We keep getting asked by façade glaziers for a bigger vacuum lifter, the kind that hangs from a crane and holds a pane upright on suction pads. It has to carry 1,270 kg with the vacuum at 54 kPa below atmosphere. One glazier on the ground turns the pane in its own plane by hand, all the way round if he likes, and it has to hold itself at every quarter turn, even if he caught the pane 50 mm off its centre. No tilting. The pane should hang as near upright as you can get it.

The pads should span at least 3 m on a normal job and be able to spread to 3.8 m for the longest panes. Keep the empty weight under 350 kg, and nothing more than 600 mm out from the glass, because scaffolding is close. Site cranes are short of height, so the hook eye goes no more than 2.2 m above the middle of the pane. It hangs on a 2-tonne sling of 12 mm wire rope with a thimble. It also travels by van, so it must come apart into pieces no longer than 2 m. It works outdoors, 0 to 40 °C, with no mains near: forty lifts a day between charges. A torn hose, a bad pad or a dead battery must not drop the glass, low vacuum must be seen and heard, and nobody should be able to let go of a pane by one careless touch.

We'll build about 30 a year. Buyers will pay a middling price for this class, not a top one. We're a steel fabrication shop: I'll pay for one moulding tool at most, and remember that our tumbler takes nothing longer than 300 mm.

## Design

## What the pane asks of the lifter

- Pane: 1,270 × 9.81 = 12.5 kN. With a 319 kg lifter the hook carries 15.6 kN.
- Off-centre pane: 12.46 kN × 50 mm = 623 N·m about the turning axis.
- The glass hangs behind its support, so every part between pads and hook also bends.

## Main choices

| Question | Chosen | Rejected, and why |
|---|---|---|
| Pads | Sixteen, 305 mm over the lip | Eight of the same size: with half of them lost, the glass would need friction of 0.94 |
| Frame | Centre section and two bolted outer sections | One piece: 3.34 m long, too long for the van |
| Turning | Two tapered roller bearings | Plain bushes: 41 kN × 0.15 × 35 mm = 215 N·m of drag |
| Holding | Pin in one of four slots | Friction brake at the same 134 mm radius: 11.6 kN of clamping at 0.4 friction |

## Grip, with half of it gone

I take the seal line at 280 mm. Each pad then pulls 61,600 mm² × 0.054 MPa = 3.3 kN and carries 780 N of glass. All sixteen need a friction of 0.23; eight need 0.47.

The pads form two circuits, alternating along every arm, so a lost circuit leaves support over the whole pane. Each circuit has its own check valve, filter, gauge and small tank.

Each pad is EPDM rubber on a turned aluminium backing. This takes the one moulding tool. Six shoulder bolts let it float 6.7 mm, and a spring pushes it out to meet the glass.

## Pad frame and reach

Four arms carry four pads each, 157 and 470 mm either side of the arm's middle. The arms stand 682 and 1,506 mm from the hub. The pad field is 3.32 m wide. Each arm bolts on a square pattern, so the outer ones can be set across, and the span becomes 4.26 m. Thread lock holds the bolts in the frame's plates, because a lock nut going on would turn them back out. Arm extensions plug in with hitch pins.

The centre rails are 76.2 mm square with 3.18 mm walls, 343 mm apart. Doublers stiffen them to 382 mm from the hub. Just beyond, sideways bending gives 1.5 kN·m / 20.7 cm³ = 72 MPa in each rail. Chord force adds 12 MPa and bending between the posts about 19, so about 100 MPa in S355. Eight M10 bolts hold each outer section.

## Hub

The bearings (30214) sit back to back, with load centres about 212 mm apart. The one nearer the glass carries about 28 kN, far below its static rating of some 150 kN. The spindle sees 2.9 kN·m at its rear shoulder: 85 MPa on a 70 mm seat with a 15.3 mm bore. The square corner there raises this locally, perhaps to 220 MPa, so it is 42CrMo4. The bore carries the vacuum through a one-passage rotary union.

## Holding each quarter turn

The pin sees 620 N·m / 134 mm = 4.6 kN, or 15 MPa in shear at 19.9 mm diameter. It also bends across the 14 mm gap to its bush: 4,600 × 20 / 774 = 119 MPa. Its 15.9 mm shank is weaker: where that starts, 92 N·m × 95 / 140 / 395 mm³ = 158 MPa, perhaps doubled locally by the sharp step. It enters its slot by 11 mm and draws back 13.8. A spring of 34 to 60 N drives it home. A lever with a rope withdraws it: 60 N × 36 / 182 = 12 N before friction.

An off-centre pane binds the pin. At 0.15 friction the slot alone resists with 690 N, so a light pull does nothing until the glazier takes the pane's edge.

## Hanging near the glass, clear of the frame

The lift bar is 101.6 × 76.2 mm tube with 6.35 mm walls, in front of the frame. The turned-up frame sweeps a radius of 1,687 mm; the head starts at 1,771. The eye is 1,944 mm above the hub. For the small frame the bar's middle length comes out, which lowers the eye by 500 mm.

The eye is 163 mm from the pad faces. Over the empty lifter's centre of mass, at 188 mm, it would let a loaded pane lean about 5 degrees. A stub of 101.6 mm square tube behind the bar's top carries it nearer. Arms set across reach 2.13 m from the hub; turned up, they pass between head and glass with 27 mm to spare.

Loaded, the common centre lies about 38 mm from the pads, so the pane leans at least 125 / 1,944, or 3.7 degrees, pads facing slightly down. The weight above the hub and the pane's own thickness bring it nearer 4. Empty, the lifter leans about 1 degree the other way. At the latch hole the bar bends with 15.6 kN × 223 mm = 3.5 kN·m. On the 30 cm³ left there, with tension added and the welded cheeks ignored, that is about 125 MPa.

The 20 mm lug has a 36 mm eye for the thimble. Its narrowest side is 14.3 mm: 7.8 kN / 286 mm² = 27 MPa.

## Vacuum, power and letting go

Two 12 V pumps of 28 l/min work in parallel from a 26 Ah battery. They stop at 66 kPa and restart at 58. A light shows 54 kPa or better; below that a buzzer sounds, from a 9 V cell if the battery is dead. The solenoid valve connects the pads to the pump inlets when unpowered, so a power cut cannot vent them.

Release needs a selector and a separate button together. The pumps then blow, and pressure opens both circuits' check valves.

One vacuum line crosses the hub. On the frame, hoses have self-sealing couplings at the section joints, the outer arms and the arm extensions. The pump box lid hangs on a lanyard, with slack in its leads, for service.

## How thirty a year are made

| Pieces | Material | Process |
|---|---|---|
| Rails, posts, arms, lift bar | S355 tube | Sawn, jig-drilled, welded |
| Mounting, pad and head plates, brackets | S355 | Laser-cut, tumbled; all within 300 mm |
| Hub plate, 304 × 310 × 20 mm | S355 | Laser-cut, milled; too large to tumble, so its edges are chamfered |
| Hub housing | S355 | Turned with stock, bored and honed after welding |
| Spindle, latch pin | 42CrMo4 | Turned, ground |
| Release lever | S355 bar | Bent, drilled |
| Enclosures | DC01, 2 mm | Laser-cut, folded, corner posts welded in |
| Pendant case and lid | PA12 | Printed from powder |
| Pad | EPDM on 6061-T6 | Moulded on a turned backing |
| Gaskets, battery mat | Closed-cell foam | Laser-cut |

Pumps, valves, gauges, bearings, battery and charger are bought.

## Building it

Weld, machine and coat the sections. Screw the spindle to the hub plate and bolt that between the hub posts, then fit both circuits' valves and tanks. Slide on the lower bar with its bearings, and set the nut in steps of 0.07 mm. Add the boxes, the upper bar, the outer sections, arms and pads, and last the hoses. Leak-test each circuit and proof-load to 125%.

## Check against the brief

| Target | Verdict |
|---|---|
| 1,270 kg at 54 kPa | To be tested; needs friction of 0.23 |
| Torn hose or bad pad | Missed as it stands: needs 0.47, doubtful on wet glass. Pads must be added or enlarged until either circuit alone holds the pane at the friction measured on wet glass; that may take more than the 31 kg left |
| Holds 50 mm off centre | Pin strength met at 4.6 kN: 158 MPa, where tempered 42CrMo4 yields at 650 or more. The blow when the pin drops in while the pane still turns has to be worked out, and the hand gear geared slow enough for it; latch to be proof-tested |
| Turned by hand, endlessly | Met for a centred pane: the rollers drag with about 41 kN × 0.002 × 35 mm = 3 N·m, or 2 N at 1.5 m, and the seals add a little. Missed at 50 mm off: it then takes 415 N at 1.5 m, and can run away from one glazier. The hub needs a self-locking hand gear that turns and holds it while the pin is out; its size, weight and price have to be worked out |
| Near upright | Partly missed: about 4 degrees of lean. To bring the eye nearer still, the head must rise over arms set across, with 70 mm left there below the 2.2 m limit, and the hook must clear a long upright pane, now 163 mm from the eye; whether that can be done has to be worked out |
| Span 3 m and 3.8 m | Met: 3.32 and 4.26 m |
| Under 350 kg | 319 kg by design, but in doubt once pads are added: two more arms of four pads weigh 2 × 21 = 42 kg, and still need a friction of 0.31. Weight must then come off elsewhere; to be weighed with every change in |
| Within 600 mm of the glass | Met: 545 mm, over the power knob |
| Eye within 2.2 m | Met: 1.94 m |
| Given sling | Load met: 1,589 kg on 2 tonnes. There is no shackle, so the thimble must be made up through the 36 mm eye |
| Pieces under 2 m | Met: the longest is 1.69 m |
| Forty lifts | To be tested; 20 s of pumping each at 26 A is 5.8 Ah, and controls under 1 A add at most 8 Ah in a shift |
| Dead battery, warning, release | Partly missed: a blocked circuit raises no alarm. The rest is provided; to be tested |
| Outdoors, 0 to 40 °C | To be tested |
| Middling price | Not costed; parts and hours for thirty a year, with the changes in, must be added up and set against this class before release |

Weak spots as it stands:

- A blocked circuit shows only on its own gauge, so both must be read before a lift. Each circuit needs its own vacuum switch, with a battery-fed light and buzzer on the frame, armed by the first vacuum and stilled by the release pressure.
- A haul of some 140 N or more on the rope might draw a bound pin and set the pane swinging, until the hand gear is there to hold it. The lever is meant to survive 300 N and needs a proof pull.
- The single eye has no trim for the lean.

The model that follows has none of these changes yet. No lifter goes out before the pads, the hand gear and the circuit alarms are in and tested, and the lean is measured.

design.py (build123d, millimetres) builds the pieces and their assembly, and ends with product, the parts list, where each made piece names the folder of its shop programs. Its other words: bodies: what moves as one, the first standing still; joins: how the copies of a body hold; joints: a tree, each at 0 in the pose drawn; after: joints that move first; holds_by: the pair that keeps a setting, or hand, or load; stops: copies that meet at the end of a range; loops: pins that close a linkage; followers: pushed along until they touch; springs: their two ends; cables: drawn only; order: each copy with the way it comes from, and how far; show: about six seconds of the product at work; stands: false if it is held, hung or bolted down; mounted: what a wall, door or bench holds; comes_out: pulls right out; slack: loose by nature, but captive; along: threaded on before the wire is fixed; bends: pressed aside as the other moves; carries: the load of its use; yearly: how many are made in a year; spec: the ratings, loads, sizes and flows of such a product; turn: leaves its place by turning; drives: what moves each axis; tools: tool points with their payload. Part 1 of 4:

FILE: design.py
"""Crane-hung vacuum glass lifter: sixteen pads in two circuits, turned by hand, 1270 kg."""

import math
from collections import namedtuple

from build123d import *

# Heights are measured from the hub's axis. The pad faces lie at y = 0, the operator stands at -y.

HUB_HEIGHT = 632  # with the pull handle, its lowest point, at the floor
PAYLOAD_KG, VACUUM_BAR = 1270, 0.54

# Threads, as (major diameter, pitch). All pipe threads are made up with anaerobic sealant.
M3, M4, M5, M6, M10, M12 = (3, 0.5), (4, 0.7), (5, 0.8), (6, 1), (10, 1.5), (12, 1.75)
M12_FINE, M22_FINE, M30_FINE, M52_FINE = (12, 1), (22, 1.5), (30, 1.5), (52, 1.5)
UNC_QUARTER = (6.35, 1.27)  # 1/4-20 UNC
NPT_8TH, NPT_QUARTER = (10.3, 0.94), (13.7, 1.41)  # 1/8 and 1/4 NPT, in bought units only
G_1_8, G_1_4, G_3_8 = (9.73, 0.907), (13.16, 1.337), (16.66, 1.337)  # ISO 228: every made port is parallel, and its fitting seals by a ring on the face
M5_CLEAR, M6_CLEAR = 5.5, 6.6
MAIN_HOSE, PAD_HOSE, PILOT_HOSE = 9.5, 6.35, 4
BRUSHED_EDGE = 0.2  # the break on open cut edges of pieces that are too large to tumble

# Pads
PAD_D, PAD_T, PAD_FACE, PAD_BACK, PAD_CROWN_D = 305, 28, 6, 22, 238
BACKING_D, BACKING_BOSS_D, BACKING_T, BACKING_RIM_T = 222, 166, 18, 6
PAD_GROOVES = (30, 80, 105)  # radii of the face's vacuum grooves
PAD_PLATE_D, PLATE_T = 170, 6
PAD_BOLT_R, PAD_BOLT_HOLE, PAD_BOLT_ANGLES = 73, 8.6, (0, 45, 135, 180, 225, 315)
SHOULDER_D, SHOULDER_L, SHOULDER_THREAD_L = 7.94, 12.7, 9.5  # 5/16 x 1/2 inch shoulder bolt
FLOAT = SHOULDER_L - PLATE_T
PORT_R, SCREEN_D, SCREEN_T = 52, 16, 1.5
ELBOW_H, ELBOW_REACH, ELBOW_LEAN = 25, 18, 15
SPRING_POCKET = 12
PAD_SPRING_D, PAD_SPRING_WIRE, PAD_SPRING_COILS, PAD_SPRING_FREE = 30, 2.5, 3, 34
PAD_SPRING_L = SPRING_POCKET + SHOULDER_L

# Pad arms
ARM, ARM_HALF, ARM_TIP = 50.8, 308, 618
THIN_WALL, THICK_WALL, SOCKET_WALL = 3.18, 4.76, 2.7
TONGUE, TONGUE_L, TONGUE_IN, TONGUE_LEAD = 44.45, 230, 130, 1.5
PLUG_WELD_D, PLUG_WELDS_Z = 12, (328, 392)  # through both sides of the extension, filled and dressed flush
INNER_PAD_Z, OUTER_PAD_Z = 157, 470
HITCH_Z, HITCH_D = 260, 12.7
ARM_CLIP_Z, ARM_COUPLING_Z, ARM_HOSE_X = 362, 312, 34
MOUNT, MOUNT_BOLTS = 203, 152.4  # a square pattern: an arm bolts on upright or turned by 90 degrees
PLUG_T, PLUG_DEPTH = 3, 14

# Depths, from the glass toward the operator
Y_PAD_PLATE = -PAD_T - FLOAT
Y_ARM_BACK = Y_PAD_PLATE - PLATE_T
Y_ARM = Y_ARM_BACK - ARM / 2
Y_ARM_FRONT = Y_ARM_BACK - ARM
Y_MOUNT = Y_ARM_FRONT - PLATE_T
Y_BACK = Y_MOUNT - PLATE_T

# Pad frame
RAIL, POST = 76.2, 63.5
Y_RAIL, Y_POST, Y_FRONT = Y_BACK - RAIL / 2, Y_BACK - POST / 2, Y_BACK - RAIL
GAP = 343  # between the rails
CENTRE_HALF, OUTER_RAIL_L = 793, 773
FLANGE_W, FLANGE_H = 50.8, 622
JOINT_X = CENTRE_HALF + FLANGE_W
OUTER_RAIL_X = JOINT_X + FLANGE_W + OUTER_RAIL_L / 2
JOINT_BOLTS = [(y, z) for z in (-140, 140, -280, 280) for y in (-19, 19)]
SPACER_D, SPACER_WALL = 16, 2.5
SLEEVE_PLAY = 0.25  # of a welded sleeve in its drilled holes
DOUBLER_HALF, CAP_T = 350, 3
VALVE_POST_X, INNER_ARM_X, OUTER_ARM_X = 363, 682, 1506
HOSE_Y, HOSE_Z = -124, 31  # the two mains pass bushes in posts and flanges, and hang free through the joint faces
HOSE_HOLE, HOSE_BUSH, COUPLING_HOLE, COUPLING_BUSH = 16, 12.7, 25, 21  # the flanges' holes and bushes pass a parted coupling
CENTRE_CLIP_X, OUTER_CLIP_X, COUPLING_CLIP_X, JOINT_COUPLING_X, RAIL_COUPLING_X = 548, 1040, 1250, 752, 1300
CLIP_DROP, COUPLING_DROP, CLIP_TAB, CLIP_T, TWIN_HOSE = 10.5, 28, 12, 1.5, 8.5
VENT_D, VENT_Z = 4, 140

# Hub
HUB_PLATE_W, HUB_PLATE_H, HUB_PLATE_T, HUB_PLATE_CORNER, HUB_SPAN = 304, 310, 20, 6, 308
EDGE_BREAK = 0.5  # round the hub plate's rim and slots, on both faces
CHEEK_L, CHEEK_W, CHEEK_T = 300, 54, 12
SHIM_T = 1  # packed to suit between each cheek and its post
HUB_BOLT_Y, HUB_BOLT_Z = -134, 112
HUB_SLEEVE_D, HUB_SLEEVE_WALL = 25, 4
INDEX_R, SLOT_L, SLOT_W = 134, 26, 20.4
HOUSING_D, HOUSING_L, Y_HOUSING = 146, 246, -194
BEARING_BORE, BEARING_D, BEARING_T, CONE_W, CUP_W = 70, 125, 26.25, 24, 21  # 30214
BEARING_INSET, HOUSING_WAIST = 17, 114
CUP_SEAT_L = BEARING_INSET + BEARING_T
HOUSING_BORE = BEARING_D - 0.03  # N7 for the cups
SEAL_BORE, SEAL_W, SEAL_INSET = 80, 13, 2
SPINDLE_FLANGE_D, SPINDLE_FLANGE_T, SPINDLE_SCREW_R, SPINDLE_SCREWS = 125, 16, 52, 8
SPINDLE_THREAD, NUT_L, NUT_HOLE_R = (48, 2), 20, 30
LOCK_HOLES, LOCK_SCREW_L, LOCK_DOG = 15, 20, (4, 3)  # with the nut's two tapped holes, 30 settings a turn, 0.07 apart
Y_SPINDLE = Y_FRONT + HUB_PLATE_T + SPINDLE_FLANGE_T
Y_NUT = Y_HOUSING - HOUSING_L + BEARING_INSET
SPINDLE_SHOULDER = Y_SPINDLE - Y_HOUSING + BEARING_INSET
SPINDLE_SEAT_END = Y_SPINDLE - Y_NUT - 1
SPINDLE_L = Y_SPINDLE - Y_NUT + NUT_L
SPINDLE_SEAT_L, SPINDLE_WAIST_D, SPINDLE_RELIEF = 30, 67, (45, 5)
NIPPLE_AT = 160
UNION_PORT, UNION_REACH, UNION_ANGLE = 21, 34, 135

# Lift bar
BAR_W, BAR_D, BAR_WALL, Y_BAR = 101.6, 76.2, 6.35, -270
Y_BAR_FRONT, Y_BAR_BACK = Y_BAR - BAR_D / 2, Y_BAR + BAR_D / 2
BAR_FOOT, BUTTS, BUTT_GAP, BAR_TOP = 58, (927, 1427), 4, 1867
DRAIN_D, DRAIN_Z = 6, 70  # lets out the rain that comes in at the butts
SPLICE_DEPTH, SPLICE_STOCK_LEG, SPLICE_T = 101.6, 63.5, 12.7  # MC4 x 13.8 channel
SPLICE_L, SPLICE_LEG, SPLICE_MOUTH = 400, 51, BAR_D + 0.8  # its legs are shortened, and eased to pass the bar
SPLICE_BOLTS = (38, 100, 162)
STUB_L, STUB_D, HEAD_CAP_T, HEAD_PLATE_W, HEAD_PLATE_H = 96, 101.6, 8, 120, 207
Y_HEAD = Y_BAR_BACK + STUB_D  # arms that are set across and turned up pass between the head plate and the glass
LUG_T, LUG_L, LUG_H, EYE_D, EYE_Z = 20, 157, 108, 36, 1944
Y_EYE = -162.6  # as near to the glass as the head plate allows
HEAD_RIB_W, HEAD_RIB_H = 80, 55
ROPE_D, SLING_SPREAD, SLING_L = 12, 35, 185

# Rotation latch
SHAFT_Y, SHAFT_Z, SHAFT_D, SHAFT_END = -326, 160, 16, -75  # lever, finger and pin bear 300 N on the rope while the pin is bound
LEVER_X, LEVER_L, LEVER_BEND, LEVER_DROOP, LEVER_SWING, ROPE_HOLE = 100, 192, 24, 4, 24, 182
NOSE, NOSE_R, FINGER_R, FINGER_T, CROSS_PIN_D, CROSS_PIN_TILT = (10, 36), 6, 14, 15, 6, 15
STROKE = NOSE[0] * (math.cos(math.radians(LEVER_SWING)) - 1) + NOSE[1] * math.sin(math.radians(LEVER_SWING))
DOG_T, Y_DOG = 8, SHAFT_Y - NOSE[0] - NOSE_R
PIN_D, PIN_HEAD_L, PIN_SHANK_D, PIN_THREAD_L, PIN_PLAY, PIN_BITE = 20, 70, 16, 25, 0.1, 11
PIN_KEY, PIN_KEY_L, PIN_WASHER = 6, 5, (22, 17, 1.5)
HEAD_BUSH, SHANK_BUSH = (23, PIN_D, 25), (18, PIN_SHANK_D, 15)  # ISO 3547: outside, bore and length
Y_PIN = Y_FRONT + PIN_BITE
SLEEVE_HOLE, SLEEVE_NOSE_D, SLEEVE_BODY_L, SLEEVE_BORE_L = 36, 22, 118, 106
SLEEVE_D, SLEEVE_L = SLEEVE_HOLE - 0.3, Y_HOUSING - Y_DOG
LATCH_SPRING_D, LATCH_SPRING_WIRE, LATCH_SPRING_COILS, LATCH_SPRING_FREE = 21.5, 2, 10, 78
Y_LATCH_SPRING = Y_PIN - PIN_HEAD_L - PIN_WASHER[2]
LATCH_SPRING_L = Y_LATCH_SPRING - Y_HOUSING + SLEEVE_BORE_L
LATCH_GAP, LATCH_CHEEK_T, LATCH_TOP, LATCH_BAR = BAR_W, 8, 208, (20, 15)
LATCH_FOOT = math.sqrt(HOUSING_D ** 2 - LATCH_GAP ** 2) / 2
Y_CHEEK_HEEL, CHEEK_HEEL_H, Y_CHEEK_TOP = -202, 25, -252
Y_LATCH = Y_DOG - DOG_T - STROKE - LATCH_BAR[0]
LATCH_BARS_Z, COVER_T, BUSH_D, BUSH_L, COLLAR_D, COLLAR_L = (84, SHAFT_Z), 3, 20, 10, 28, 12
HANDLE_Z, HANDLE_L, HANDLE_D, HANDLE_WALL, FERRULE_Z, PULL_ROPE = -625, 90, 14, 2, -545, 4
ROPE_STOP_L = 14

# Enclosures
SHEET, CORNER_R, BOX_DEPTH, LID_DEPTH, GASKET_T, GASKET_SEATED = 2, 9, 148, 56, 4, 2.6
RIM_W, RIM_BEND = 12, 2  # the return flange on which the gasket lies
PUMP_BOX, PUMP_BOX_Z = (356, 264), 348
BATTERY_BOX, BATTERY_BOX_Z = (305, 204), 612
BRACKET_L, BRACKET_W, BOX_SCREW_X, BOX_SCREW_INSET = 290, 40, 128, 24
Y_BOX = Y_BAR_FRONT - PLATE_T
Y_WALL = Y_BOX - SHEET
Y_SEAM = Y_BOX - BOX_DEPTH
Y_LID = Y_SEAM - GASKET_SEATED - LID_DEPTH
Y_PANEL = Y_LID + SHEET
PUMP_FLOOR = PUMP_BOX_Z - PUMP_BOX[1] / 2
BATTERY_FLOOR, BATTERY_ROOF = BATTERY_BOX_Z - BATTERY_BOX[1] / 2, BATTERY_BOX_Z + BATTERY_BOX[1] / 2
METER_AT, TEST_AT, BREAKER_AT, LIGHT_AT, POWER_AT, TIE_AT = (-108, 428), (-58, 428), (0, 441), (38, 444), (120, 435), (66, 457)
BREAKER_SCREWS = [(-23, -26), (23, -26)]
BUZZER_AT, RISER_X = (70, -425), -70
PUMP_VENTS, BATTERY_VENTS, VENT_L = [(-90, 278), (100, 418)], [(-110, 572), (110, 652)], 10  # one low and one high in each back wall
PUMP_GLANDS = {"battery": (-428, 408), "charger": (-386, 408), "pendant": (-428, 365)}
BATTERY_GLAND, LEAD_CLIPS_Z, LEAD_CLIP_Y = (-428, 640), (574, 536), -386

# Pumps, valve, switches and board
PUMP_X, PUMPS_Z, BOBBIN_L, THROW = -30, (300, 396), 15, 2.5
PUMP_FEET, PUMP_AXIS, PUMP_DECK, PUMP_PORT, PUMP_EARS_R = [(0, -33), (0, 33), (-105, 0)], 38, 72, (40, 16, 86), 44
PUMP_LEADS = [(-112, -8, 70), (-112, 8, 70)]
PUMP_CHAMBER = [(0, 0), (33, 0), (33, 2), (14, 6), (9, 6), (5, 8), (0, 8)]  # radius, height over the deck: its roof follows the raised diaphragm
MANIFOLD, MANIFOLD_L, MANIFOLD_AT, PORT_THREAD_L = 32, 95, (70, 280), 10
MANIFOLD_SWITCHES, MANIFOLD_RELIEF, MANIFOLD_OUTLET, MANIFOLD_SCREWS = (20, 58), 39, 78, [(10, 10), (80, -10)]
VALVE_AT, VALVE_SCREWS, VALVE_PORTS = (MANIFOLD_AT[0] + MANIFOLD_OUTLET, 374), (-28, 28), (-24, -8, 8, 24)
CHARGER_FUSE, CHARGER_FUSE_AT, CHARGER_FUSE_SCREWS = (40, 14, 22), (58, 426), (-12, 12)
BOARD, BOARD_T, BOARD_CORNER, BOARD_Z, STANDOFF_L = (180, 106), 1.6, 3, 285, 10
BOARD_HOLES = [(-40, 22), (40, 22), (-62, -25), (62, -25)]
BOARD_PLUGS = {"supply": (-42, -30), "pump 1": (-15, -30), "pump 2": (25, -30), "pendant": (-43, 33), "valve": (-54, 22), "light": (35, 33),
               "buzzer": (47, 33), "test": (52, 22), "meter": (64, -13), "run switch": (-66, -13), "lift switch": (-66, -2)}
XT60_PITCH = 7.2
LOOP_W, Y_LOOP_BACK, Y_LOOP_FRONT = 60, -345, -441  # the slack of the lid's leads, under the pump box's roof

# Battery, charger and pendant
BATTERY, BATTERY_Y, BATTERY_POLES, POLE_H = (175, 166, 125), -409, [(60, -66), (-60, -66)], 6
MAT_T, MAT_SEATED = 20, 14  # the strap presses the battery into the foam, which holds it over the rim
LUG_SHEET, FUSE_END, POLE_LUG_END = 2, (-32, 0, 26), (14, 0, 16)
STRAP_W, STRAP_Y, STRAP_FOOT, STRAP_SCREW_X, STRAP_BEND = 30, -380, 122, 108, 2
CHARGER, CHARGER_Y, CHARGER_SCREW_X = (160, 80, 44), -410, 87
PENDANT, PENDANT_AT, PENDANT_DEPTH, PENDANT_LID, PENDANT_WALL, PENDANT_CORNER = (120, 122), (-232, 595), 55, 15, 3, 8
Y_PENDANT, PENDANT_SCREWS, HOOK_W, HOOK_Z = -430, (104, 106), 50, 45
SELECTOR_AT, ENABLE_AT, CHECK_AT, PENDANT_GLAND = (27, -4), (-22, -34), (27, -40), (-32, 28)
PENDANT_RIM, PENDANT_LIP, PENDANT_STOP_D, PENDANT_GASKET_T, PENDANT_GASKET_SEATED, WEEP_D = 6, 1.5, 7, 3, 2, 2.5
STRIP, STRIP_AT, STRIP_SCREWS = (48, 10, 10), (-22, -8), (-20, 20)
HOLDER_T, HOLDER_BEND, HOLDER_L, HOLDER_LEG, HOLDER_Z = 3, 3, 134, 48, (528, 648)
HOLDER_SCREWS = [(-396, 556), (-396, 620)]
COIL_R, COIL_PITCH, CORD_D = 20, 9, 6

# Filters, circuit valves, gauges and tanks
FILTER_HEAD, FILTER_PORT, MAIN_FILTER = (42, 36, 36), 18, (-105, -435)
FILTER_TOP_SCREWS, FILTER_SIDE_SCREWS, FILTER_SCREW_DROP = 11, 13, 5
STACK_X, STACK_Z, FILTER_POST_SCREW_X = 419, -38, 374
Y_STACK = Y_BACK - POST + FILTER_HEAD[1] / 2
STEM_BRANCH, STEM_GAUGE, MAIN_BRANCH, MAIN_RISE = 52, 81, 40, 14
VALVE_BODY_Z, VALVE_H, FITTING_L, SLEEVE_REACH = 37, 82, 22, 22
PILOT_L, PILOT_PORT_L, PILOT_ELBOW_H, PILOT_REACH, PILOT_BRANCH_Z = 68, 7, 10, 18, 6
TANK_D, TANK_WALL, TANK_L, TANK_FLOOR_T, TANK_X, BAND_T, BAND_W, BAND_BACK = 76.2, 3, 90, 10, 291, 0.8, 12, 16
Y_TANK, Y_CROSSOVER, CROSSOVER_Z = Y_BACK - TANK_D / 2, Y_MOUNT, -130  # the hoses lie between the posts and the arms
POST_TEES_X, ARM_TEES_Y = (618, 600), (-82, -65)
HOSE_BOW = (-1395, -205, 75)  # an outer arm's shorter hose bows forward, and so reaches the arm when it is turned across

# Holes that are drilled in a jig: where each starts, its direction, size and depth, and its thread
Bore = namedtuple("Bore", "at along d depth thread tapped blind", defaults=(None, None, False))
X, Y, Z = Vector(1, 0, 0), Vector(0, 1, 0), Vector(0, 0, 1)


def tapped(at, along, thread, depth, length=None):
    """A tapped hole: through a wall if no thread length is given."""
    return Bore(at, along, round(thread[0] - thread[1], 1), depth, thread, length or depth, bool(length))


def splice_bores(butt, ways):
    return [Bore((-BAR_W / 2, 0, butt + way * z), X, 17, BAR_W) for way in ways for z in SPLICE_BOLTS]


CENTRE_RAIL_BORES = [tapped((s * (CENTRE_CLIP_X - CLIP_TAB), Y_POST - Y_RAIL, -RAIL / 2), Z, M3, 8) for s in (-1, 1)]
OUTER_RAIL_BORES = [tapped((OUTER_RAIL_X - x + CLIP_TAB, 0, -POST / 2), Z, M3, 7) for x in (OUTER_CLIP_X, COUPLING_CLIP_X)]
DOUBLER_BORES = [Bore((0, RAIL / 2, 0), -Y, VENT_D, 7)]
POST_BORES = [Bore((0, POST / 2, VENT_Z), -Y, VENT_D, 7)]
HOSE_POST_BORES = [Bore((-POST / 2, HOSE_Y - Y_POST, s * HOSE_Z), X, HOSE_HOLE, POST) for s in (-1, 1)]
VALVE_POST_BORES = [tapped((VALVE_POST_X - FILTER_POST_SCREW_X, -POST / 2, STACK_Z + s * FILTER_SIDE_SCREWS), Y, M4, 9) for s in (-1, 1)]
HUB_POST_BORES = [Bore((-RAIL / 2, HUB_BOLT_Y - Y_RAIL, s * HUB_BOLT_Z), X, HUB_SLEEVE_D + SLEEVE_PLAY, RAIL) for s in (-1, 1)]
FLANGE_BORES = [Bore((-FLANGE_W / 2, y, z), X, SPACER_D + SLEEVE_PLAY, FLANGE_W) for y, z in JOINT_BOLTS] + [
    Bore((way * FLANGE_W / 2, HOSE_Y - Y_RAIL, s * HOSE_Z), -way * X, COUPLING_HOLE, 2 * THIN_WALL + 5) for way in (1, -1) for s in (-1, 1)]
ARM_BORES = [Bore((-ARM / 2, 0, s * HITCH_Z), X, 13, ARM) for s in (-1, 1)]
EXTENSION_BORES = [tapped((s * ARM / 2, ARM_TEES_Y[0] - Y_ARM + CLIP_TAB, ARM_CLIP_Z), -s * X, M3, 7) for s in (-1, 1)] + [
    Bore((-ARM / 2, 0, z), X, PLUG_WELD_D, ARM) for z in PLUG_WELDS_Z]
TONGUE_BORES = [Bore((-TONGUE / 2, 0, HITCH_Z), X, 14, TONGUE), Bore((-TONGUE / 2, *EXTENSION_BORES[0].at[1:]), X, 6, TONGUE)]
LOWER_BAR_BORES = [Bore((0, -BAR_D / 2, INDEX_R), Y, SLEEVE_HOLE, BAR_D), Bore((-BAR_W / 2, 0, DRAIN_Z), X, DRAIN_D, BAR_WALL + 3),
                   Bore((BAR_W / 2, 0, DRAIN_Z), -X, DRAIN_D, BAR_WALL + 3), *splice_bores(BUTTS[0], (-1,))]
BAR_EXTENSION_BORES = splice_bores(BUTTS[0], (1,)) + splice_bores(BUTTS[1], (-1,))
UPPER_BAR_BORES = splice_bores(BUTTS[1], (1,))
CHANNEL_BORES = [Bore((0, 0, s * z), Y, 17.5, SPLICE_T + 2) for s in (-1, 1) for z in SPLICE_BOLTS]
BRACKET_BORES = [tapped((s * BOX_SCREW_X, 0, PLATE_T), -Z, M6, PLATE_T) for s in (-1, 1)]
SLEEVE_BORES = [Bore((0, 0, 0), Z, HEAD_BUSH[0], SLEEVE_BORE_L - 10, blind=True), Bore((0, 0, SLEEVE_BORE_L), Z, SHANK_BUSH[0], SLEEVE_L - SLEEVE_BORE_L)]
LATCH_BAR_BORES = [tapped((0, -LATCH_BAR[0] / 2, 0), Y, M5, 14, 10)]
LATCH_CHEEK_BORES = [Bore((Y_BAR_FRONT - SHAFT_Y, SHAFT_Z - LATCH_FOOT, LATCH_CHEEK_T), -Z, BUSH_D, LATCH_CHEEK_T)]
CROSS_PIN = X.rotate(Axis.Z, -LEVER_DROOP - CROSS_PIN_TILT)  # it is driven in from under the upper latch bar
FINGER_BORES = [Bore(tuple(CROSS_PIN * (FINGER_R + 1) + Z * FINGER_T / 2), -CROSS_PIN, CROSS_PIN_D, 2 * FINGER_R + 4), Bore((0, 0, FINGER_T), -Z, SHAFT_D + 0.1, FINGER_T)]
HOUSING_BORES = [tapped((HOUSING_D / 2, 0, NIPPLE_AT), -X, M6, 18, 9)]
SPINDLE_SCREW_SPOTS = [p.position for p in PolarLocations(SPINDLE_SCREW_R, SPINDLE_SCREWS, 180 / SPINDLE_SCREWS)]
SPINDLE_BORES = [Bore(tuple(p), Z, 11, SPINDLE_FLANGE_T) for p in SPINDLE_SCREW_SPOTS] + [
    Bore(tuple(p.position + Z * SPINDLE_SEAT_END), -Z, LOCK_DOG[0] + 0.5, LOCK_DOG[1] + 1, blind=True) for p in PolarLocations(NUT_HOLE_R, LOCK_HOLES, 90)]
HUB_PLATE_BORES = [tapped((p.X, p.Y, 0), Z, M10, HUB_PLATE_T) for p in SPINDLE_SCREW_SPOTS]
NUT_BORES = [tapped((0, s * NUT_HOLE_R, NUT_L), -Z, M6, NUT_L) for s in (1, -1)] + [Bore((s * NUT_HOLE_R, 0, NUT_L), -Z, 6, 8, blind=True) for s in (-1, 1)]
PAD_BOLT_SPOTS = [(Rot(0, 0, a) * Pos(PAD_BOLT_R, 0)).position for a in PAD_BOLT_ANGLES]
BACKING_BORES = [tapped((p.X, p.Y, PAD_T), -Z, UNC_QUARTER, 14, 11.5) for p in PAD_BOLT_SPOTS] + [tapped((PORT_R, 0, PAD_T), -Z, G_1_8, BACKING_T)]
TANK_FLOOR_BORES = [tapped((0, 0, TANK_FLOOR_T), -Z, G_1_4, TANK_FLOOR_T)]
BOX_POST_BORES = [tapped((0, 0, BOX_DEPTH), -Z, M6, 22, 18)]
MANIFOLD_BORES = [
    tapped((0, 0, MANIFOLD / 2), X, G_1_4, MANIFOLD_OUTLET + 7, PORT_THREAD_L),
    *[tapped((x, 0, MANIFOLD), -Z, G_1_4, MANIFOLD / 2, PORT_THREAD_L) for x in MANIFOLD_SWITCHES],
    tapped((MANIFOLD_OUTLET, MANIFOLD / 2, MANIFOLD / 2), -Y, G_1_4, MANIFOLD / 2, PORT_THREAD_L),
    tapped((MANIFOLD_RELIEF, -MANIFOLD / 2, MANIFOLD / 2), Y, G_1_8, MANIFOLD / 2, PORT_THREAD_L),
    *[tapped((x, y, 0), Z, M4, 13, 10) for x, y in MANIFOLD_SCREWS]]


def box_corners(size):
    return [(sx * (size[0] / 2 - CORNER_R), sy * (size[1] / 2 - CORNER_R)) for sx in (-1, 1) for sy in (-1, 1)]


def box_screws(size):
    return [(sx * BOX_SCREW_X, sy * (size[1] / 2 - BOX_SCREW_INSET)) for sy in (-1, 1) for sx in (-1, 1)]


# Holes in the folded trays, by face: (along, across, diameter). On a wall, across is the height over the base.
PUMP_FOOT_SPOTS = [(PUMP_X + x, z + y) for z in PUMPS_Z for x, y in PUMP_FEET]
UNIT_SCREW_SPOTS = [(MANIFOLD_AT[0] + x, MANIFOLD_AT[1] + y) for x, y in MANIFOLD_SCREWS] + [(VALVE_AT[0], VALVE_AT[1] + y) for y in VALVE_SCREWS] + [
    (CHARGER_FUSE_AT[0] + x, CHARGER_FUSE_AT[1]) for x in CHARGER_FUSE_SCREWS]
PUMP_BOX_HOLES = {
    "base": [(x, y, M6_CLEAR) for x, y in box_screws(PUMP_BOX)] + [(x, z - PUMP_BOX_Z, M5_CLEAR) for x, z in PUMP_FOOT_SPOTS] + [(x, z - PUMP_BOX_Z, 4.5) for x, z in UNIT_SCREW_SPOTS]
    + [(x, z - PUMP_BOX_Z, 22.4) for x, z in PUMP_VENTS],
    "bottom": [(MAIN_FILTER[0], Y_BOX - MAIN_FILTER[1] + s * FILTER_TOP_SCREWS, 4.5) for s in (-1, 1)] + [(RISER_X, Y_BOX - MAIN_FILTER[1], 14), (BUZZER_AT[0], Y_BOX - BUZZER_AT[1], 22.4)],
    "right": [(z - PUMP_BOX_Z, Y_BOX - y, 16.4) for y, z in PUMP_GLANDS.values()]}
PUMP_LID_HOLES = {"base": [(-x, z - PUMP_BOX_Z, d) for (x, z), d in (
    (METER_AT, 52.4), (TEST_AT, 12.4), (BREAKER_AT, 13), (LIGHT_AT, 22.4), (POWER_AT, 30.4), (TIE_AT, 4.5),
    *[((BREAKER_AT[0] + x, BREAKER_AT[1] + z), 4.5) for x, z in BREAKER_SCREWS], *[((x, BOARD_Z + y), 3.4) for x, y in BOARD_HOLES])]}
BATTERY_BOX_HOLES = {
    "base": [(x, y, M6_CLEAR) for x, y in box_screws(BATTERY_BOX)] + [(x, z - BATTERY_BOX_Z, 22.4) for x, z in BATTERY_VENTS],
    "bottom": [(s * STRAP_SCREW_X, Y_BOX - STRAP_Y, M5_CLEAR) for s in (-1, 1)],
    "top": [(s * CHARGER_SCREW_X, Y_BOX - CHARGER_Y, M5_CLEAR) for s in (-1, 1)],
    "left": [(z - BATTERY_BOX_Z, Y_BOX - y, M5_CLEAR) for y, z in HOLDER_SCREWS],
    "right": [(BATTERY_GLAND[1] - BATTERY_BOX_Z, Y_BOX - BATTERY_GLAND[0], 16.4)] + [(z - BATTERY_BOX_Z, Y_BOX - LEAD_CLIP_Y - CLIP_TAB, 3.4) for z in LEAD_CLIPS_Z]}
TRAY_NOTCH, TRAY_EAR = CORNER_R + 0.2, 5.9  # room round a corner post at the base, and at the walls


# ---------------------------------------------------------------- features

CUT = Mode.SUBTRACT
ON_FLOOR = (Align.CENTER, Align.CENTER, Align.MIN)


def rod(d, start, end, mode=Mode.ADD):
    """A round boss, or a round hole, between two points; a number stands for that height on the z axis."""
    start, end = (Vector(0, 0, p) if isinstance(p, (int, float)) else Vector(p) for p in (start, end))
    with Locations(Plane(start, z_dir=end - start)):
        Cylinder(d / 2, (end - start).length, align=ON_FLOOR, mode=mode)


def block(xs, ys, zs, mode=Mode.ADD):
    with Locations((min(xs), min(ys), min(zs))):
        Box(*(abs(b - a) for a, b in (xs, ys, zs)), align=Align.MIN, mode=mode)


def prism(flats, z0, z1, sides=6, mode=Mode.ADD):
    with BuildSketch(Plane.XY.offset(z0)) as section:
        RegularPolygon(flats / 2, sides, major_radius=False)
    extrude(section.sketch, z1 - z0, mode=mode)


def spin(outline, mode=Mode.ADD):
    """A body of revolution about z from (radius, height) corners."""
    with BuildSketch(Plane.XZ) as section:
        Polygon(*outline, align=None)
    revolve(section.sketch, Axis.Z, mode=mode)


def drill(bores):
    for bore in bores:
        start = Vector(bore.at)
        rod(bore.d, start - bore.along, start + bore.along * bore.depth, CUT)
        if bore.blind:
            with Locations(Plane(start + bore.along * bore.depth, z_dir=bore.along)):
                Cone(bore.d / 2, 0, 0.3 * bore.d, align=ON_FLOOR, mode=CUT)
        if bore.thread:
            rod(bore.thread[0], start - bore.along, start + bore.along * bore.tapped, CUT)


def tube(w, h, wall, start, end, bores=(), plane=Plane.XY):
    """A length of rectangular tube, with its drilled holes."""
    with BuildPart() as part:
        with BuildSketch(plane.offset(start)):
            RectangleRounded(w, h, 2 * wall)
            RectangleRounded(w - 2 * wall, h - 2 * wall, wall, mode=CUT)
        extrude(amount=end - start)
        drill(bores)
    return part.part


def brushed(sawn, axis=Axis.Z):
    """A tube with the outer edges of both ends broken."""
    with BuildPart() as part:
        add(sawn)
        fillet([edge for end in (0, -1) for edge in part.faces().sort_by(axis)[end].outer_wire().edges()], BRUSHED_EDGE)
    return part.part


def ring(outside, bore, length):
    with BuildPart() as part:
        with BuildSketch():
            Circle(outside / 2)
            Circle(bore / 2, mode=CUT)
        extrude(amount=length)
    return part.part


def plate(w, h, t, corner, holes=(), bores=()):
    """A rectangular plate about the origin, with cut holes (x, y, d) and drilled ones."""
    with BuildPart() as part:
        with BuildSketch():
            RectangleRounded(w, h, corner)
            for x, y, d in holes:
                with Locations((x, y)):
                    Circle(d / 2, mode=CUT)
        extrude(amount=t)
        drill(bores)
    return part.part


# ---------------------------------------------------------------- pad frame

def make_centre_rail():
    return brushed(tube(RAIL, RAIL, THIN_WALL, -CENTRE_HALF, CENTRE_HALF, CENTRE_RAIL_BORES, Plane.YZ), Axis.X)


def make_outer_rail():
    return tube(POST, POST, THIN_WALL, -OUTER_RAIL_L / 2, OUTER_RAIL_L / 2, OUTER_RAIL_BORES, Plane.YZ)


def make_doubler():
    with BuildPart() as part:
        add(tube(RAIL, POST, THIN_WALL, -DOUBLER_HALF - POST, DOUBLER_HALF + POST, DOUBLER_BORES, Plane.YZ))
        for s in (-1, 1):
            split(bisect_by=Plane((s * DOUBLER_HALF, 0, 0), z_dir=(s, 0, 1)), keep=Keep.BOTTOM)
    return brushed(part.part, Axis.X)


def make_doubler_cap():
    return plate(86, RAIL - 3, CAP_T, 4)


def make_hub_post():
    return brushed(tube(RAIL, RAIL, THICK_WALL, -GAP / 2, GAP / 2, HUB_POST_BORES))


def make_hub_sleeve():
    """Welded through the hub post, so that the bolt cannot crush it."""
    return ring(HUB_SLEEVE_D, HUB_SLEEVE_D - 2 * HUB_SLEEVE_WALL, RAIL)


def make_valve_post():
    return brushed(tube(POST, POST, THICK_WALL, -GAP / 2, GAP / 2, VALVE_POST_BORES))


def make_hose_post():
    return brushed(tube(POST, POST, THIN_WALL, -GAP / 2, GAP / 2, HOSE_POST_BORES))


def make_outer_post():
    return brushed(tube(POST, POST, THIN_WALL, -GAP / 2, GAP / 2, POST_BORES))


def make_flange_tube():
    return tube(FLANGE_W, RAIL, THIN_WALL, -FLANGE_H / 2, FLANGE_H / 2, FLANGE_BORES)


def make_bolt_spacer():
    """Welded through the flange tube and dressed flush, so that it stays when the outer section comes off."""
    return ring(SPACER_D, SPACER_D - 2 * SPACER_WALL, FLANGE_W)


MOUNT_HOLES = [(sx * MOUNT_BOLTS / 2, sy * MOUNT_BOLTS / 2, 13.5) for sx in (-1, 1) for sy in (-1, 1)]
MOUNT_BORES = [tapped((x, y, PLATE_T), -Z, M12, PLATE_T) for x, y, _ in MOUNT_HOLES]


def make_mount_plate():
    """Its threads only keep the four bolts standing while an arm is hung on them; heads and nuts take the load."""
    return plate(MOUNT, MOUNT, PLATE_T, 8, bores=MOUNT_BORES)


def make_arm_plate():
    """Its windows clear the tank's band when the arm is moved to the innermost plate"""
    with BuildPart() as part:
        add(plate(MOUNT, MOUNT, PLATE_T, 8, MOUNT_HOLES))
        with BuildSketch():
            with PolarLocations(VALVE_POST_X - TANK_X, 4):
                RectangleRounded(2 * BAND_BACK + 8, BAND_W + 4, 3)
        extrude(amount=PLATE_T, mode=CUT)
    return part.part


def make_tank_plate():
    """The innermost mounting plate, slotted for the tank's band."""
    with BuildPart() as part:
        add(plate(MOUNT, MOUNT, PLATE_T, 20, bores=MOUNT_BORES))
        with BuildSketch():
            with Locations([(VALVE_POST_X - TANK_X + s * (BAND_BACK + 4), 0) for s in (-1, 1)]):
                RectangleRounded(9, BAND_W + 4, 1.5)
        extrude(amount=PLATE_T, mode=CUT)
    return part.part


def make_tank_shell():
    return ring(TANK_D, TANK_D - 2 * TANK_WALL, TANK_L)


def make_tank_cap(t=PLATE_T, bores=()):
    with BuildPart() as part:
        rod(TANK_D - 2, 0, t)
        drill(bores)
    return part.part


def make_tank_floor():
    return make_tank_cap(TANK_FLOOR_T, TANK_FLOOR_BORES)


FILTER_SCREWS = [(x, s * FILTER_SIDE_SCREWS) for x in (-STACK_X + FILTER_PORT - FILTER_SCREW_DROP, -FILTER_POST_SCREW_X) for s in (-1, 1)]
FILTER_BRACKET_X, FILTER_BRACKET_T = -386, 5


def make_filter_bracket():
    return plate(54, 48, FILTER_BRACKET_T, 3, [(x - FILTER_BRACKET_X, z, 4.5) for x, z in FILTER_SCREWS])


# ---------------------------------------------------------------- hub

def make_hub_plate():
    with BuildPart() as part:
        with BuildSketch():
            RectangleRounded(HUB_PLATE_W, HUB_PLATE_H, HUB_PLATE_CORNER)
            with PolarLocations(INDEX_R, 4):
                SlotOverall(SLOT_L, SLOT_W, mode=CUT)
        extrude(amount=HUB_PLATE_T)
        chamfer(part.faces().filter_by(Plane.XY).edges(), EDGE_BREAK)
        rod(SEAL_BORE, 0, HUB_PLATE_T, CUT)
        chamfer([e for e in part.edges().filter_by(GeomType.CIRCLE) if e.radius == SEAL_BORE / 2 and e.arc_center.Z == 0], 1)
        drill(HUB_PLATE_BORES)
    return part.part


def make_hub_cheek():
    bolt = Y_FRONT + HUB_PLATE_T + CHEEK_W / 2 - HUB_BOLT_Y
    return plate(CHEEK_W, CHEEK_L, CHEEK_T, 1, [(bolt, s * HUB_BOLT_Z, 17) for s in (-1, 1)])


def spindle_outline():
    """The outside, from the flange's rear face to the nose, as (radius, height)."""
    flange, pilot, seat, waist, nose = (d / 2 for d in (SPINDLE_FLANGE_D, SEAL_BORE - 0.04, BEARING_BORE, SPINDLE_WAIST_D, SPINDLE_THREAD[0]))
    relief, rear, front = SPINDLE_RELIEF[0] / 2, SPINDLE_SHOULDER + SPINDLE_SEAT_L, SPINDLE_SEAT_END - SPINDLE_SEAT_L
    return [(flange - 1, 0), (flange, 1), (flange, SPINDLE_FLANGE_T), (pilot, SPINDLE_FLANGE_T), (pilot, SPINDLE_SHOULDER - 2), (pilot - 1, SPINDLE_SHOULDER),
            (seat, SPINDLE_SHOULDER), (seat, rear), (waist, rear + 4), (waist, front - 4), (seat, front), (seat, SPINDLE_SEAT_END - 1), (seat - 1, SPINDLE_SEAT_END),
            (relief, SPINDLE_SEAT_END), (relief, SPINDLE_SEAT_END + SPINDLE_RELIEF[1]), (nose, SPINDLE_SEAT_END + SPINDLE_RELIEF[1]), (nose, SPINDLE_L - 1.5), (nose - 1.5, SPINDLE_L)]


SPINDLE_PORTS = [tapped((0, 0, z), way, G_3_8, SPINDLE_L / 2 + 3, 16) for z, way in ((0, Z), (SPINDLE_L, -Z))]


def make_spindle():
    """Hollow: the vacuum line runs through it. The dog of the nut's locking screw stands in one of the holes in its shoulder."""
    with BuildPart() as part:
        spin([(0, 0), *spindle_outline(), (0, SPINDLE_L)])
        drill(SPINDLE_PORTS + SPINDLE_BORES)
    return part.part


def make_spindle_nut():
    inner, outer = SPINDLE_THREAD[0] / 2, SEAL_BORE / 2
    with BuildPart() as part:
        spin([(inner, 0), (outer, 0), (outer, NUT_L - 2), (outer - 1, NUT_L), (inner + 1, NUT_L), (inner, NUT_L - 1)])
        drill(NUT_BORES)
    return part.part


def make_hub_housing():
    inner, outer = HOUSING_BORE / 2, HOUSING_D / 2
    with BuildPart() as part:
        end = [(HOUSING_WAIST / 2, CUP_SEAT_L), (inner, CUP_SEAT_L), (inner, 1), (inner + 1, 0), (outer - 1, 0), (outer, 1)]
        spin(end + [(r, HOUSING_L - z) for r, z in end[::-1]])
        drill(HOUSING_BORES)
    return part.part


# ---------------------------------------------------------------- lift bar

def make_lower_bar():
    with BuildPart() as part:
        add(tube(BAR_W, BAR_D, BAR_WALL, BAR_FOOT, BUTTS[0] - BUTT_GAP / 2, LOWER_BAR_BORES))
        rod(HOUSING_D, (0, -BAR_D, 0), (0, BAR_D, 0), CUT)
    return part.part


def make_bar_extension():
    return tube(BAR_W, BAR_D, BAR_WALL, BUTTS[0] + BUTT_GAP / 2, BUTTS[1] - BUTT_GAP / 2, BAR_EXTENSION_BORES)


def make_upper_bar():
    return tube(BAR_W, BAR_D, BAR_WALL, BUTTS[1] + BUTT_GAP / 2, BAR_TOP, UPPER_BAR_BORES)


def make_splice_channel():
    with BuildPart() as part:
        with BuildSketch():
            Rectangle(SPLICE_DEPTH, SPLICE_LEG, align=(Align.CENTER, Align.MIN))
            with Locations((0, SPLICE_T)):
                Rectangle(SPLICE_MOUTH, SPLICE_LEG, align=(Align.CENTER, Align.MIN), mode=CUT)
        extrude(amount=SPLICE_L / 2, both=True)
        chamfer(part.faces().filter_by(Plane.XY).edges() + part.edges().filter_by(Axis.Z).group_by(Axis.Y)[-1], BRUSHED_EDGE)
        drill(CHANNEL_BORES)
    return part.part


def make_head_stub():
    return tube(BAR_W, STUB_D, BAR_WALL, 0, STUB_L)


def make_head_cap():
    return plate(BAR_W, BAR_D + STUB_D, HEAD_CAP_T, 10)


def make_head_plate():
    with BuildPart() as part:
        with BuildSketch() as outline:
            Rectangle(HEAD_PLATE_W, HEAD_PLATE_H, align=(Align.CENTER, Align.MIN))
            fillet(outline.vertices().group_by(Axis.Y)[-1], 30)
            fillet(outline.vertices().group_by(Axis.Y)[0], 10)
        extrude(amount=CHEEK_T)
    return part.part


def make_lift_lug():
    with BuildPart() as part:
        with BuildSketch() as outline:
            Polygon((0, 0), (LUG_L, 0), (LUG_L, HEAD_RIB_H), (LUG_L - 60, LUG_H), (0, LUG_H), align=None)
            fillet([v for v in outline.vertices() if v.Y > 0], 22)
            with Locations((Y_HEAD - Y_EYE, EYE_Z - BAR_TOP - HEAD_CAP_T)):
                Circle(EYE_D / 2, mode=CUT)
        extrude(amount=LUG_T)
    return part.part


def make_head_rib():
    """It stands across the lug's front edge, and stays it against a side pull."""
    with BuildPart() as part:
        with BuildSketch() as outline:
            Trapezoid(HEAD_RIB_W, HEAD_RIB_H, 78, align=(Align.CENTER, Align.MIN))
            fillet(outline.vertices().group_by(Axis.Y)[-1], 15)
        extrude(amount=CHEEK_T)
    return part.part


def make_box_bracket():
    return plate(BRACKET_L, BRACKET_W, PLATE_T, 6, bores=BRACKET_BORES)


# ---------------------------------------------------------------- rotation latch

PIN_SHOULDER = Y_PIN - Y_DOG


def sleeve_outline():
    body, nose = SLEEVE_D / 2, SLEEVE_NOSE_D / 2
    return [(body - 1, 0), (body, 1), (body, SLEEVE_BODY_L - 1), (body - 1, SLEEVE_BODY_L), (nose, SLEEVE_BODY_L), (nose, SLEEVE_L - 0.5), (nose - 0.5, SLEEVE_L)]


def make_pin_sleeve():
    with BuildPart() as part:
        spin([(0, 0), *sleeve_outline(), (0, SLEEVE_L)])
        rod(HEAD_BUSH[0] - 0.3, 0, SLEEVE_BORE_L, CUT)
        drill(SLEEVE_BORES)
    return part.part


def pin_outline():
    head, shank, stud, end = (PIN_D - PIN_PLAY) / 2, (PIN_SHANK_D - PIN_PLAY) / 2, M12[0] / 2, PIN_L
    return [(head - 1.5, 0), (head, 3), (head, PIN_HEAD_L), (shank + 0.4, PIN_HEAD_L), (shank, PIN_HEAD_L + 0.4),
            (shank, PIN_SHOULDER - 0.5), (shank - 0.2, PIN_SHOULDER), (stud, PIN_SHOULDER), (stud, end - 1), (stud - 1, end)]


PIN_L = PIN_SHOULDER + PIN_THREAD_L
PIN_KEY_PILOT = Bore((0, 0, PIN_L), -Z, PIN_KEY + 0.2, PIN_KEY_L + 2, blind=True)


def make_latch_pin():
    """A key in its stud holds it while the dog's nut is turned. With the nut off, it comes out backward through a slot of the hub plate."""
    with BuildPart() as part:
        spin([(0, 0), *pin_outline(), (0, PIN_L)])
        drill([PIN_KEY_PILOT])
        prism(PIN_KEY, PIN_L - PIN_KEY_L, PIN_L, mode=CUT)
    return part.part


def make_latch_spring():
    return ring(LATCH_SPRING_D, LATCH_SPRING_D - 2 * LATCH_SPRING_WIRE, LATCH_SPRING_L)


def make_latch_dog():
    with BuildPart() as part:
        with BuildSketch() as outline:
            half = LATCH_GAP / 2 - 0.5
            Polygon((-half, -16), (half, -16), (half, 28), (14, 70), (-14, 70), (-half, 28), align=None)
            fillet(outline.vertices(), 5)
            Circle(M12[0] / 2 + 0.2, mode=CUT)
        extrude(amount=DOG_T)
    return part.part


def make_latch_finger():
    """Its nose pushes the dog forward; its heel stops the lever on the lift bar."""
    front, top, heel = NOSE[0] + NOSE_R, NOSE[1] + NOSE_R, SHAFT_Y - Y_BAR_FRONT
    with BuildPart() as part:
        with BuildSketch() as outline:
            r = FINGER_R
            Polygon((-r, -r), (r, -r), (r, 8), (front, 20), (front, top), (0, top), (heel, 30), (heel, 18), (-r, 10), align=None)
            fillet(outline.vertices().group_by(Axis.Y)[0], r - 0.5)
            fillet([v for v in outline.vertices() if (v.X, v.Y) == (front, top)], NOSE_R)
        extrude(amount=FINGER_T)
        drill(FINGER_BORES)
    return part.part


def make_release_lever():
    with BuildPart() as part:
        with BuildLine():
            FilletPolyline((SHAFT_END, 0), (LEVER_X, 0), (LEVER_X, -LEVER_L), radius=LEVER_BEND)
        with BuildSketch(Plane.YZ.offset(SHAFT_END)):
            Circle(SHAFT_D / 2)
        sweep()
        rod(CROSS_PIN_D, *(Y.rotate(Axis.X, CROSS_PIN_TILT) * s * SHAFT_D for s in (-1, 1)), CUT)
        rod(PULL_ROPE + 0.5, (LEVER_X, -ROPE_HOLE, -SHAFT_D), (LEVER_X, -ROPE_HOLE, SHAFT_D), CUT)
    return part.part


def make_latch_cheek():
    """Welded to the bar's flank and along the hub housing, over the rear bearing: it carries the lever, and is the gusset of that joint."""
    heel, shoulder, middle, front = (Y_BAR_FRONT - y for y in (Y_CHEEK_HEEL, Y_CHEEK_TOP, Y_BAR, Y_LATCH))
    top = LATCH_TOP - LATCH_FOOT
    with BuildPart() as part:
        with BuildSketch() as outline:
            Polygon((heel, 0), (front, 0), (front, top), (shoulder, top), (heel, CHEEK_HEEL_H), align=None)
            fillet([v for v in outline.vertices() if v.Y > 0], 10)
            with Locations((middle, DRAIN_Z - LATCH_FOOT)):
                Circle(DRAIN_D / 2 + 2, mode=CUT)
        extrude(amount=LATCH_CHEEK_T)
        drill(LATCH_CHEEK_BORES)
    return part.part


def make_latch_bar():
    with BuildPart() as part:
        Box(LATCH_GAP, *LATCH_BAR)
        drill(LATCH_BAR_BORES)
    return part.part


COVER_Z = 136


def make_latch_cover():
    return plate(LATCH_GAP + LATCH_CHEEK_T, 120, COVER_T, 5, [(0, z - COVER_Z, M5_CLEAR) for z in LATCH_BARS_Z])


def make_pull_handle():
    return ring(HANDLE_D, HANDLE_D - 2 * HANDLE_WALL, HANDLE_L)


# ---------------------------------------------------------------- arms and pads

def make_pad_arm():
    return brushed(tube(ARM, ARM, SOCKET_WALL, -ARM_HALF, ARM_HALF, ARM_BORES))


def make_arm_extension():
    return tube(ARM, ARM, SOCKET_WALL, ARM_HALF + 1, ARM_TIP, EXTENSION_BORES)


def make_arm_tongue():
    """It lies on the extension's back wall, and four plug welds hold it, so that no bead stands in the way of the arm's socket."""
    with BuildPart() as part:
        add(tube(TONGUE, TONGUE, THIN_WALL, ARM_HALF - TONGUE_IN, ARM_HALF - TONGUE_IN + TONGUE_L, TONGUE_BORES))
        chamfer(part.faces().sort_by(Axis.Z)[0].outer_wire().edges(), TONGUE_LEAD)
    return part.part


def make_pad_plate():
    with BuildPart() as part:
        with BuildSketch():
            Circle(PAD_PLATE_D / 2)
            Circle(PAD_SPRING_D / 2 + 1, mode=CUT)
            with Locations((PORT_R, 0)):
                Circle(9.5, mode=CUT)
            with Locations(PAD_BOLT_SPOTS):
                Circle(PAD_BOLT_HOLE / 2, mode=CUT)
        extrude(amount=PLATE_T)
    return part.part


def backing_outline():
    face, rim, boss = PAD_T - BACKING_T, BACKING_D / 2, BACKING_BOSS_D / 2
    return [(0, face), (rim, face), (rim, face + BACKING_RIM_T), (boss, face + BACKING_RIM_T), (boss, PAD_T), (0, PAD_T)]


def make_pad_backing():
    with BuildPart() as part:
        spin(backing_outline())
        rod(PAD_SPRING_D + 2, PAD_T - SPRING_POCKET, PAD_T, CUT)
        drill(BACKING_BORES)
    return part.part


def pad_outline():
    """The rubber's outside: its tread, the sealing lip, and the back up to the backing's boss."""
    lip, crown = PAD_D / 2, PAD_CROWN_D / 2
    return [(0, PAD_FACE), (crown - 3, PAD_FACE), (crown, 13), (crown + 5, 13), (lip - 3, 0), (lip, 0), (lip, 2), (crown + 2, PAD_BACK - 1), (crown - 2, PAD_BACK), (0, PAD_BACK)]

def make_pad_rubber():
    with BuildPart() as part:
        spin(pad_outline())
        spin(backing_outline(), CUT)
        with BuildSketch(Plane.XY.offset(PAD_FACE)):
            for r in sorted(PAD_GROOVES, reverse=True):
                Circle(r + 2)
                Circle(r - 2, mode=CUT)
            with PolarLocations(PAD_GROOVES[0], 4):
                Rectangle(PAD_CROWN_D / 2 - PAD_GROOVES[0], 4, align=(Align.MIN, Align.CENTER))
        extrude(amount=1.2, mode=CUT)
        rod(SCREEN_D - 0.5, (PORT_R, 0, PAD_FACE), (PORT_R, 0, PAD_FACE + 1.2 + SCREEN_T), CUT)
        rod(G_1_8[0] + 2, (PORT_R, 0, PAD_FACE), (PORT_R, 0, PAD_T), CUT)
    return part.part


def make_pad_spring():
    return ring(PAD_SPRING_D, PAD_SPRING_D - 2 * PAD_SPRING_WIRE, PAD_SPRING_L)


# ---------------------------------------------------------------- enclosures

def tray(size, depth, holes):
    """Sheet folded up on four sides, and in at the rim. Its corners stay open for the round posts that are welded in."""
    (w, h), brow = size, RIM_BEND + SHEET
    with BuildPart() as part:
        with BuildSketch():
            Rectangle(w - 2 * CORNER_R, h - 2 * CORNER_R)
            with Locations(box_corners(size)):
                Circle(TRAY_NOTCH, mode=CUT)
            for x, y, d in holes.get("base", ()):
                with Locations((x, y)):
                    Circle(d / 2, mode=CUT)
        extrude(amount=SHEET)
        for name, out, along, reach, length in (("right", X, Y, w, h), ("left", -X, Y, w, h), ("top", Y, X, h, w), ("bottom", -Y, X, h, w)):
            root = out * (reach / 2 - CORNER_R) + Z * CORNER_R
            with BuildSketch(Plane(root, x_dir=out, z_dir=out.cross(Z))):
                Circle(CORNER_R)
                Circle(CORNER_R - SHEET, mode=CUT)
                Rectangle(CORNER_R, CORNER_R, align=(Align.MIN, Align.MAX), mode=Mode.INTERSECT)
            extrude(amount=length / 2 - CORNER_R - TRAY_NOTCH, both=True)
            with BuildSketch(Plane(root + out * CORNER_R, x_dir=out, z_dir=out.cross(Z))):
                Rectangle(SHEET, depth - CORNER_R - brow, align=(Align.MAX, Align.MIN))
            extrude(amount=length / 2 - CORNER_R - TRAY_EAR, both=True)
            with BuildSketch(Plane(out * (reach / 2 - brow) + Z * (depth - brow), x_dir=out, z_dir=out.cross(Z))):
                Circle(brow)
                Circle(RIM_BEND, mode=CUT)
                Rectangle(brow, brow, align=Align.MIN, mode=Mode.INTERSECT)
                with Locations((0, RIM_BEND)):
                    Rectangle(RIM_W - brow, SHEET, align=(Align.MAX, Align.MIN))
            extrude(amount=length / 2 - CORNER_R - TRAY_NOTCH, both=True)
            for place, height, d in holes.get(name, ()):
                spot = out * reach / 2 + along * place + Z * height
                rod(d, spot, spot - out * SHEET, CUT)
            chamfer(part.edges().filter_by(Axis.Z).group_by(Axis((0, 0, 0), out))[-1], BRUSHED_EDGE)
        chamfer(part.faces().sort_by(Axis.Z)[0].outer_wire().edges().filter_by(GeomType.CIRCLE), BRUSHED_EDGE)
    return part.part


def make_pump_box():
    return tray(PUMP_BOX, BOX_DEPTH, PUMP_BOX_HOLES)


def make_pump_lid():
    return tray(PUMP_BOX, LID_DEPTH, PUMP_LID_HOLES)


def make_battery_box():
    return tray(BATTERY_BOX, BOX_DEPTH, BATTERY_BOX_HOLES)


def make_battery_lid():
    return tray(BATTERY_BOX, LID_DEPTH, {})


LID_SCREW_SEAT, LID_SCREW_HOLES, LID_POST_CHAMFER, LID_STOP_D = 7, (M6_CLEAR, 11), 2, 11


def make_box_post():
    with BuildPart() as part:
        rod(2 * CORNER_R, 0, BOX_DEPTH)
        drill(BOX_POST_BORES)
    return part.part


def make_lid_post():
    """Its spigot passes the gasket and seats on the box's post: that sets the squeeze at a third."""
    with BuildPart() as part:
        rod(2 * CORNER_R, 0, LID_DEPTH)
        chamfer(part.edges().sort_by(Axis.Z)[0], LID_POST_CHAMFER)
        rod(LID_STOP_D, LID_DEPTH, LID_DEPTH + GASKET_SEATED)
        rod(LID_SCREW_HOLES[0], 0, LID_DEPTH + GASKET_SEATED, CUT)
        rod(LID_SCREW_HOLES[1], 0, LID_SCREW_SEAT, CUT)
    return part.part


def gasket(size):
    with BuildPart() as part:
        with BuildSketch():
            RectangleRounded(*size, CORNER_R)
            with BuildSketch(mode=CUT) as opening:
                Rectangle(size[0] - 2 * RIM_W, size[1] - 2 * RIM_W)
                chamfer(opening.vertices(), RIM_W)
            with Locations(box_corners(size)):
                Circle(LID_STOP_D / 2 + 0.3, mode=CUT)
        extrude(amount=GASKET_T)
    return part.part


def make_pump_gasket():
    return gasket(PUMP_BOX)


def make_battery_gasket():
    return gasket(BATTERY_BOX)


def make_battery_mat():
    return plate(BATTERY[0], 130, MAT_T, 6)


STRAP_HALF, STRAP_H = BATTERY[0] / 2 + STRAP_BEND + SHEET, MAT_SEATED + BATTERY[2] + SHEET


def make_battery_strap():
    with BuildPart() as part:
        with BuildSketch(Plane.XZ) as section:
            half = [(STRAP_FOOT, 0), (STRAP_FOOT, SHEET), (STRAP_HALF, SHEET), (STRAP_HALF, STRAP_H)]
            inner = [(STRAP_HALF - SHEET, STRAP_H - SHEET), (STRAP_HALF - SHEET, 0)]
            Polygon(*half, *[(-x, z) for x, z in half[::-1] + inner[::-1]], *inner, align=None)
            for corners, radius in (((half[2], inner[0]), STRAP_BEND), ((half[3], inner[1]), STRAP_BEND + SHEET)):
                fillet([v for v in section.vertices() if any(math.dist((abs(v.X), v.Y), c) < 0.01 for c in corners)], radius)
        extrude(amount=STRAP_W / 2, both=True)
        for s in (-1, 1):
            rod(M5_CLEAR, (s * STRAP_SCREW_X, 0, 0), (s * STRAP_SCREW_X, 0, SHEET), CUT)
    return part.part


HOOK_NOTCH_Z = PENDANT_AT[1] + HOOK_Z
HOLDER_NOTCH = [PENDANT_AT[0] + (BATTERY_BOX[0] + s * (HOOK_W + 1)) / 2 for s in (-1, 1)]


def make_pendant_holder():
    """An angle on the battery box's left wall; the pendant's hook drops into its notch."""
    with BuildPart() as part:
        with BuildSketch(Plane.XY.offset(HOLDER_Z[0])) as section:
            Polygon((0, 0), (0, HOLDER_LEG), (-HOLDER_T, HOLDER_LEG), (-HOLDER_T, HOLDER_T), (-HOLDER_L, HOLDER_T), (-HOLDER_L, 0), align=None)
            for corner, radius in (((0, 0), HOLDER_BEND + HOLDER_T), ((-HOLDER_T, HOLDER_T), HOLDER_BEND)):
                fillet([v for v in section.vertices() if math.dist((v.X, v.Y), corner) < 0.01], radius)
        extrude(amount=HOLDER_Z[1] - HOLDER_Z[0], dir=Z)
        block(HOLDER_NOTCH, (0, HOLDER_T), (HOOK_NOTCH_Z, HOLDER_Z[1]), CUT)
        for y, z in HOLDER_SCREWS:
            rod(M5_CLEAR, (0, y - Y_PENDANT, z), (-HOLDER_T, y - Y_PENDANT, z), CUT)
    return part.part


PENDANT_SCREW_SPOTS = [p.position for p in GridLocations(*PENDANT_SCREWS, 2, 2)]


def pendant_room(wall):
    with BuildSketch() as room:
        Rectangle(PENDANT[0] - 2 * wall, PENDANT[1] - 2 * wall)
        with Locations(PENDANT_SCREW_SPOTS):
            RectangleRounded(14, 14, 4, mode=CUT)
    return room.sketch


def pendant_seat(play):
    """The gasket's bed, inside the lid's lip and round the screws' stops."""
    inset = PENDANT_LIP + play
    with BuildSketch() as seat:
        RectangleRounded(PENDANT[0] - 2 * inset, PENDANT[1] - 2 * inset, PENDANT_CORNER - inset)
        with Locations(PENDANT_SCREW_SPOTS):
            Circle(PENDANT_STOP_D / 2 + play, mode=CUT)
    return seat.sketch
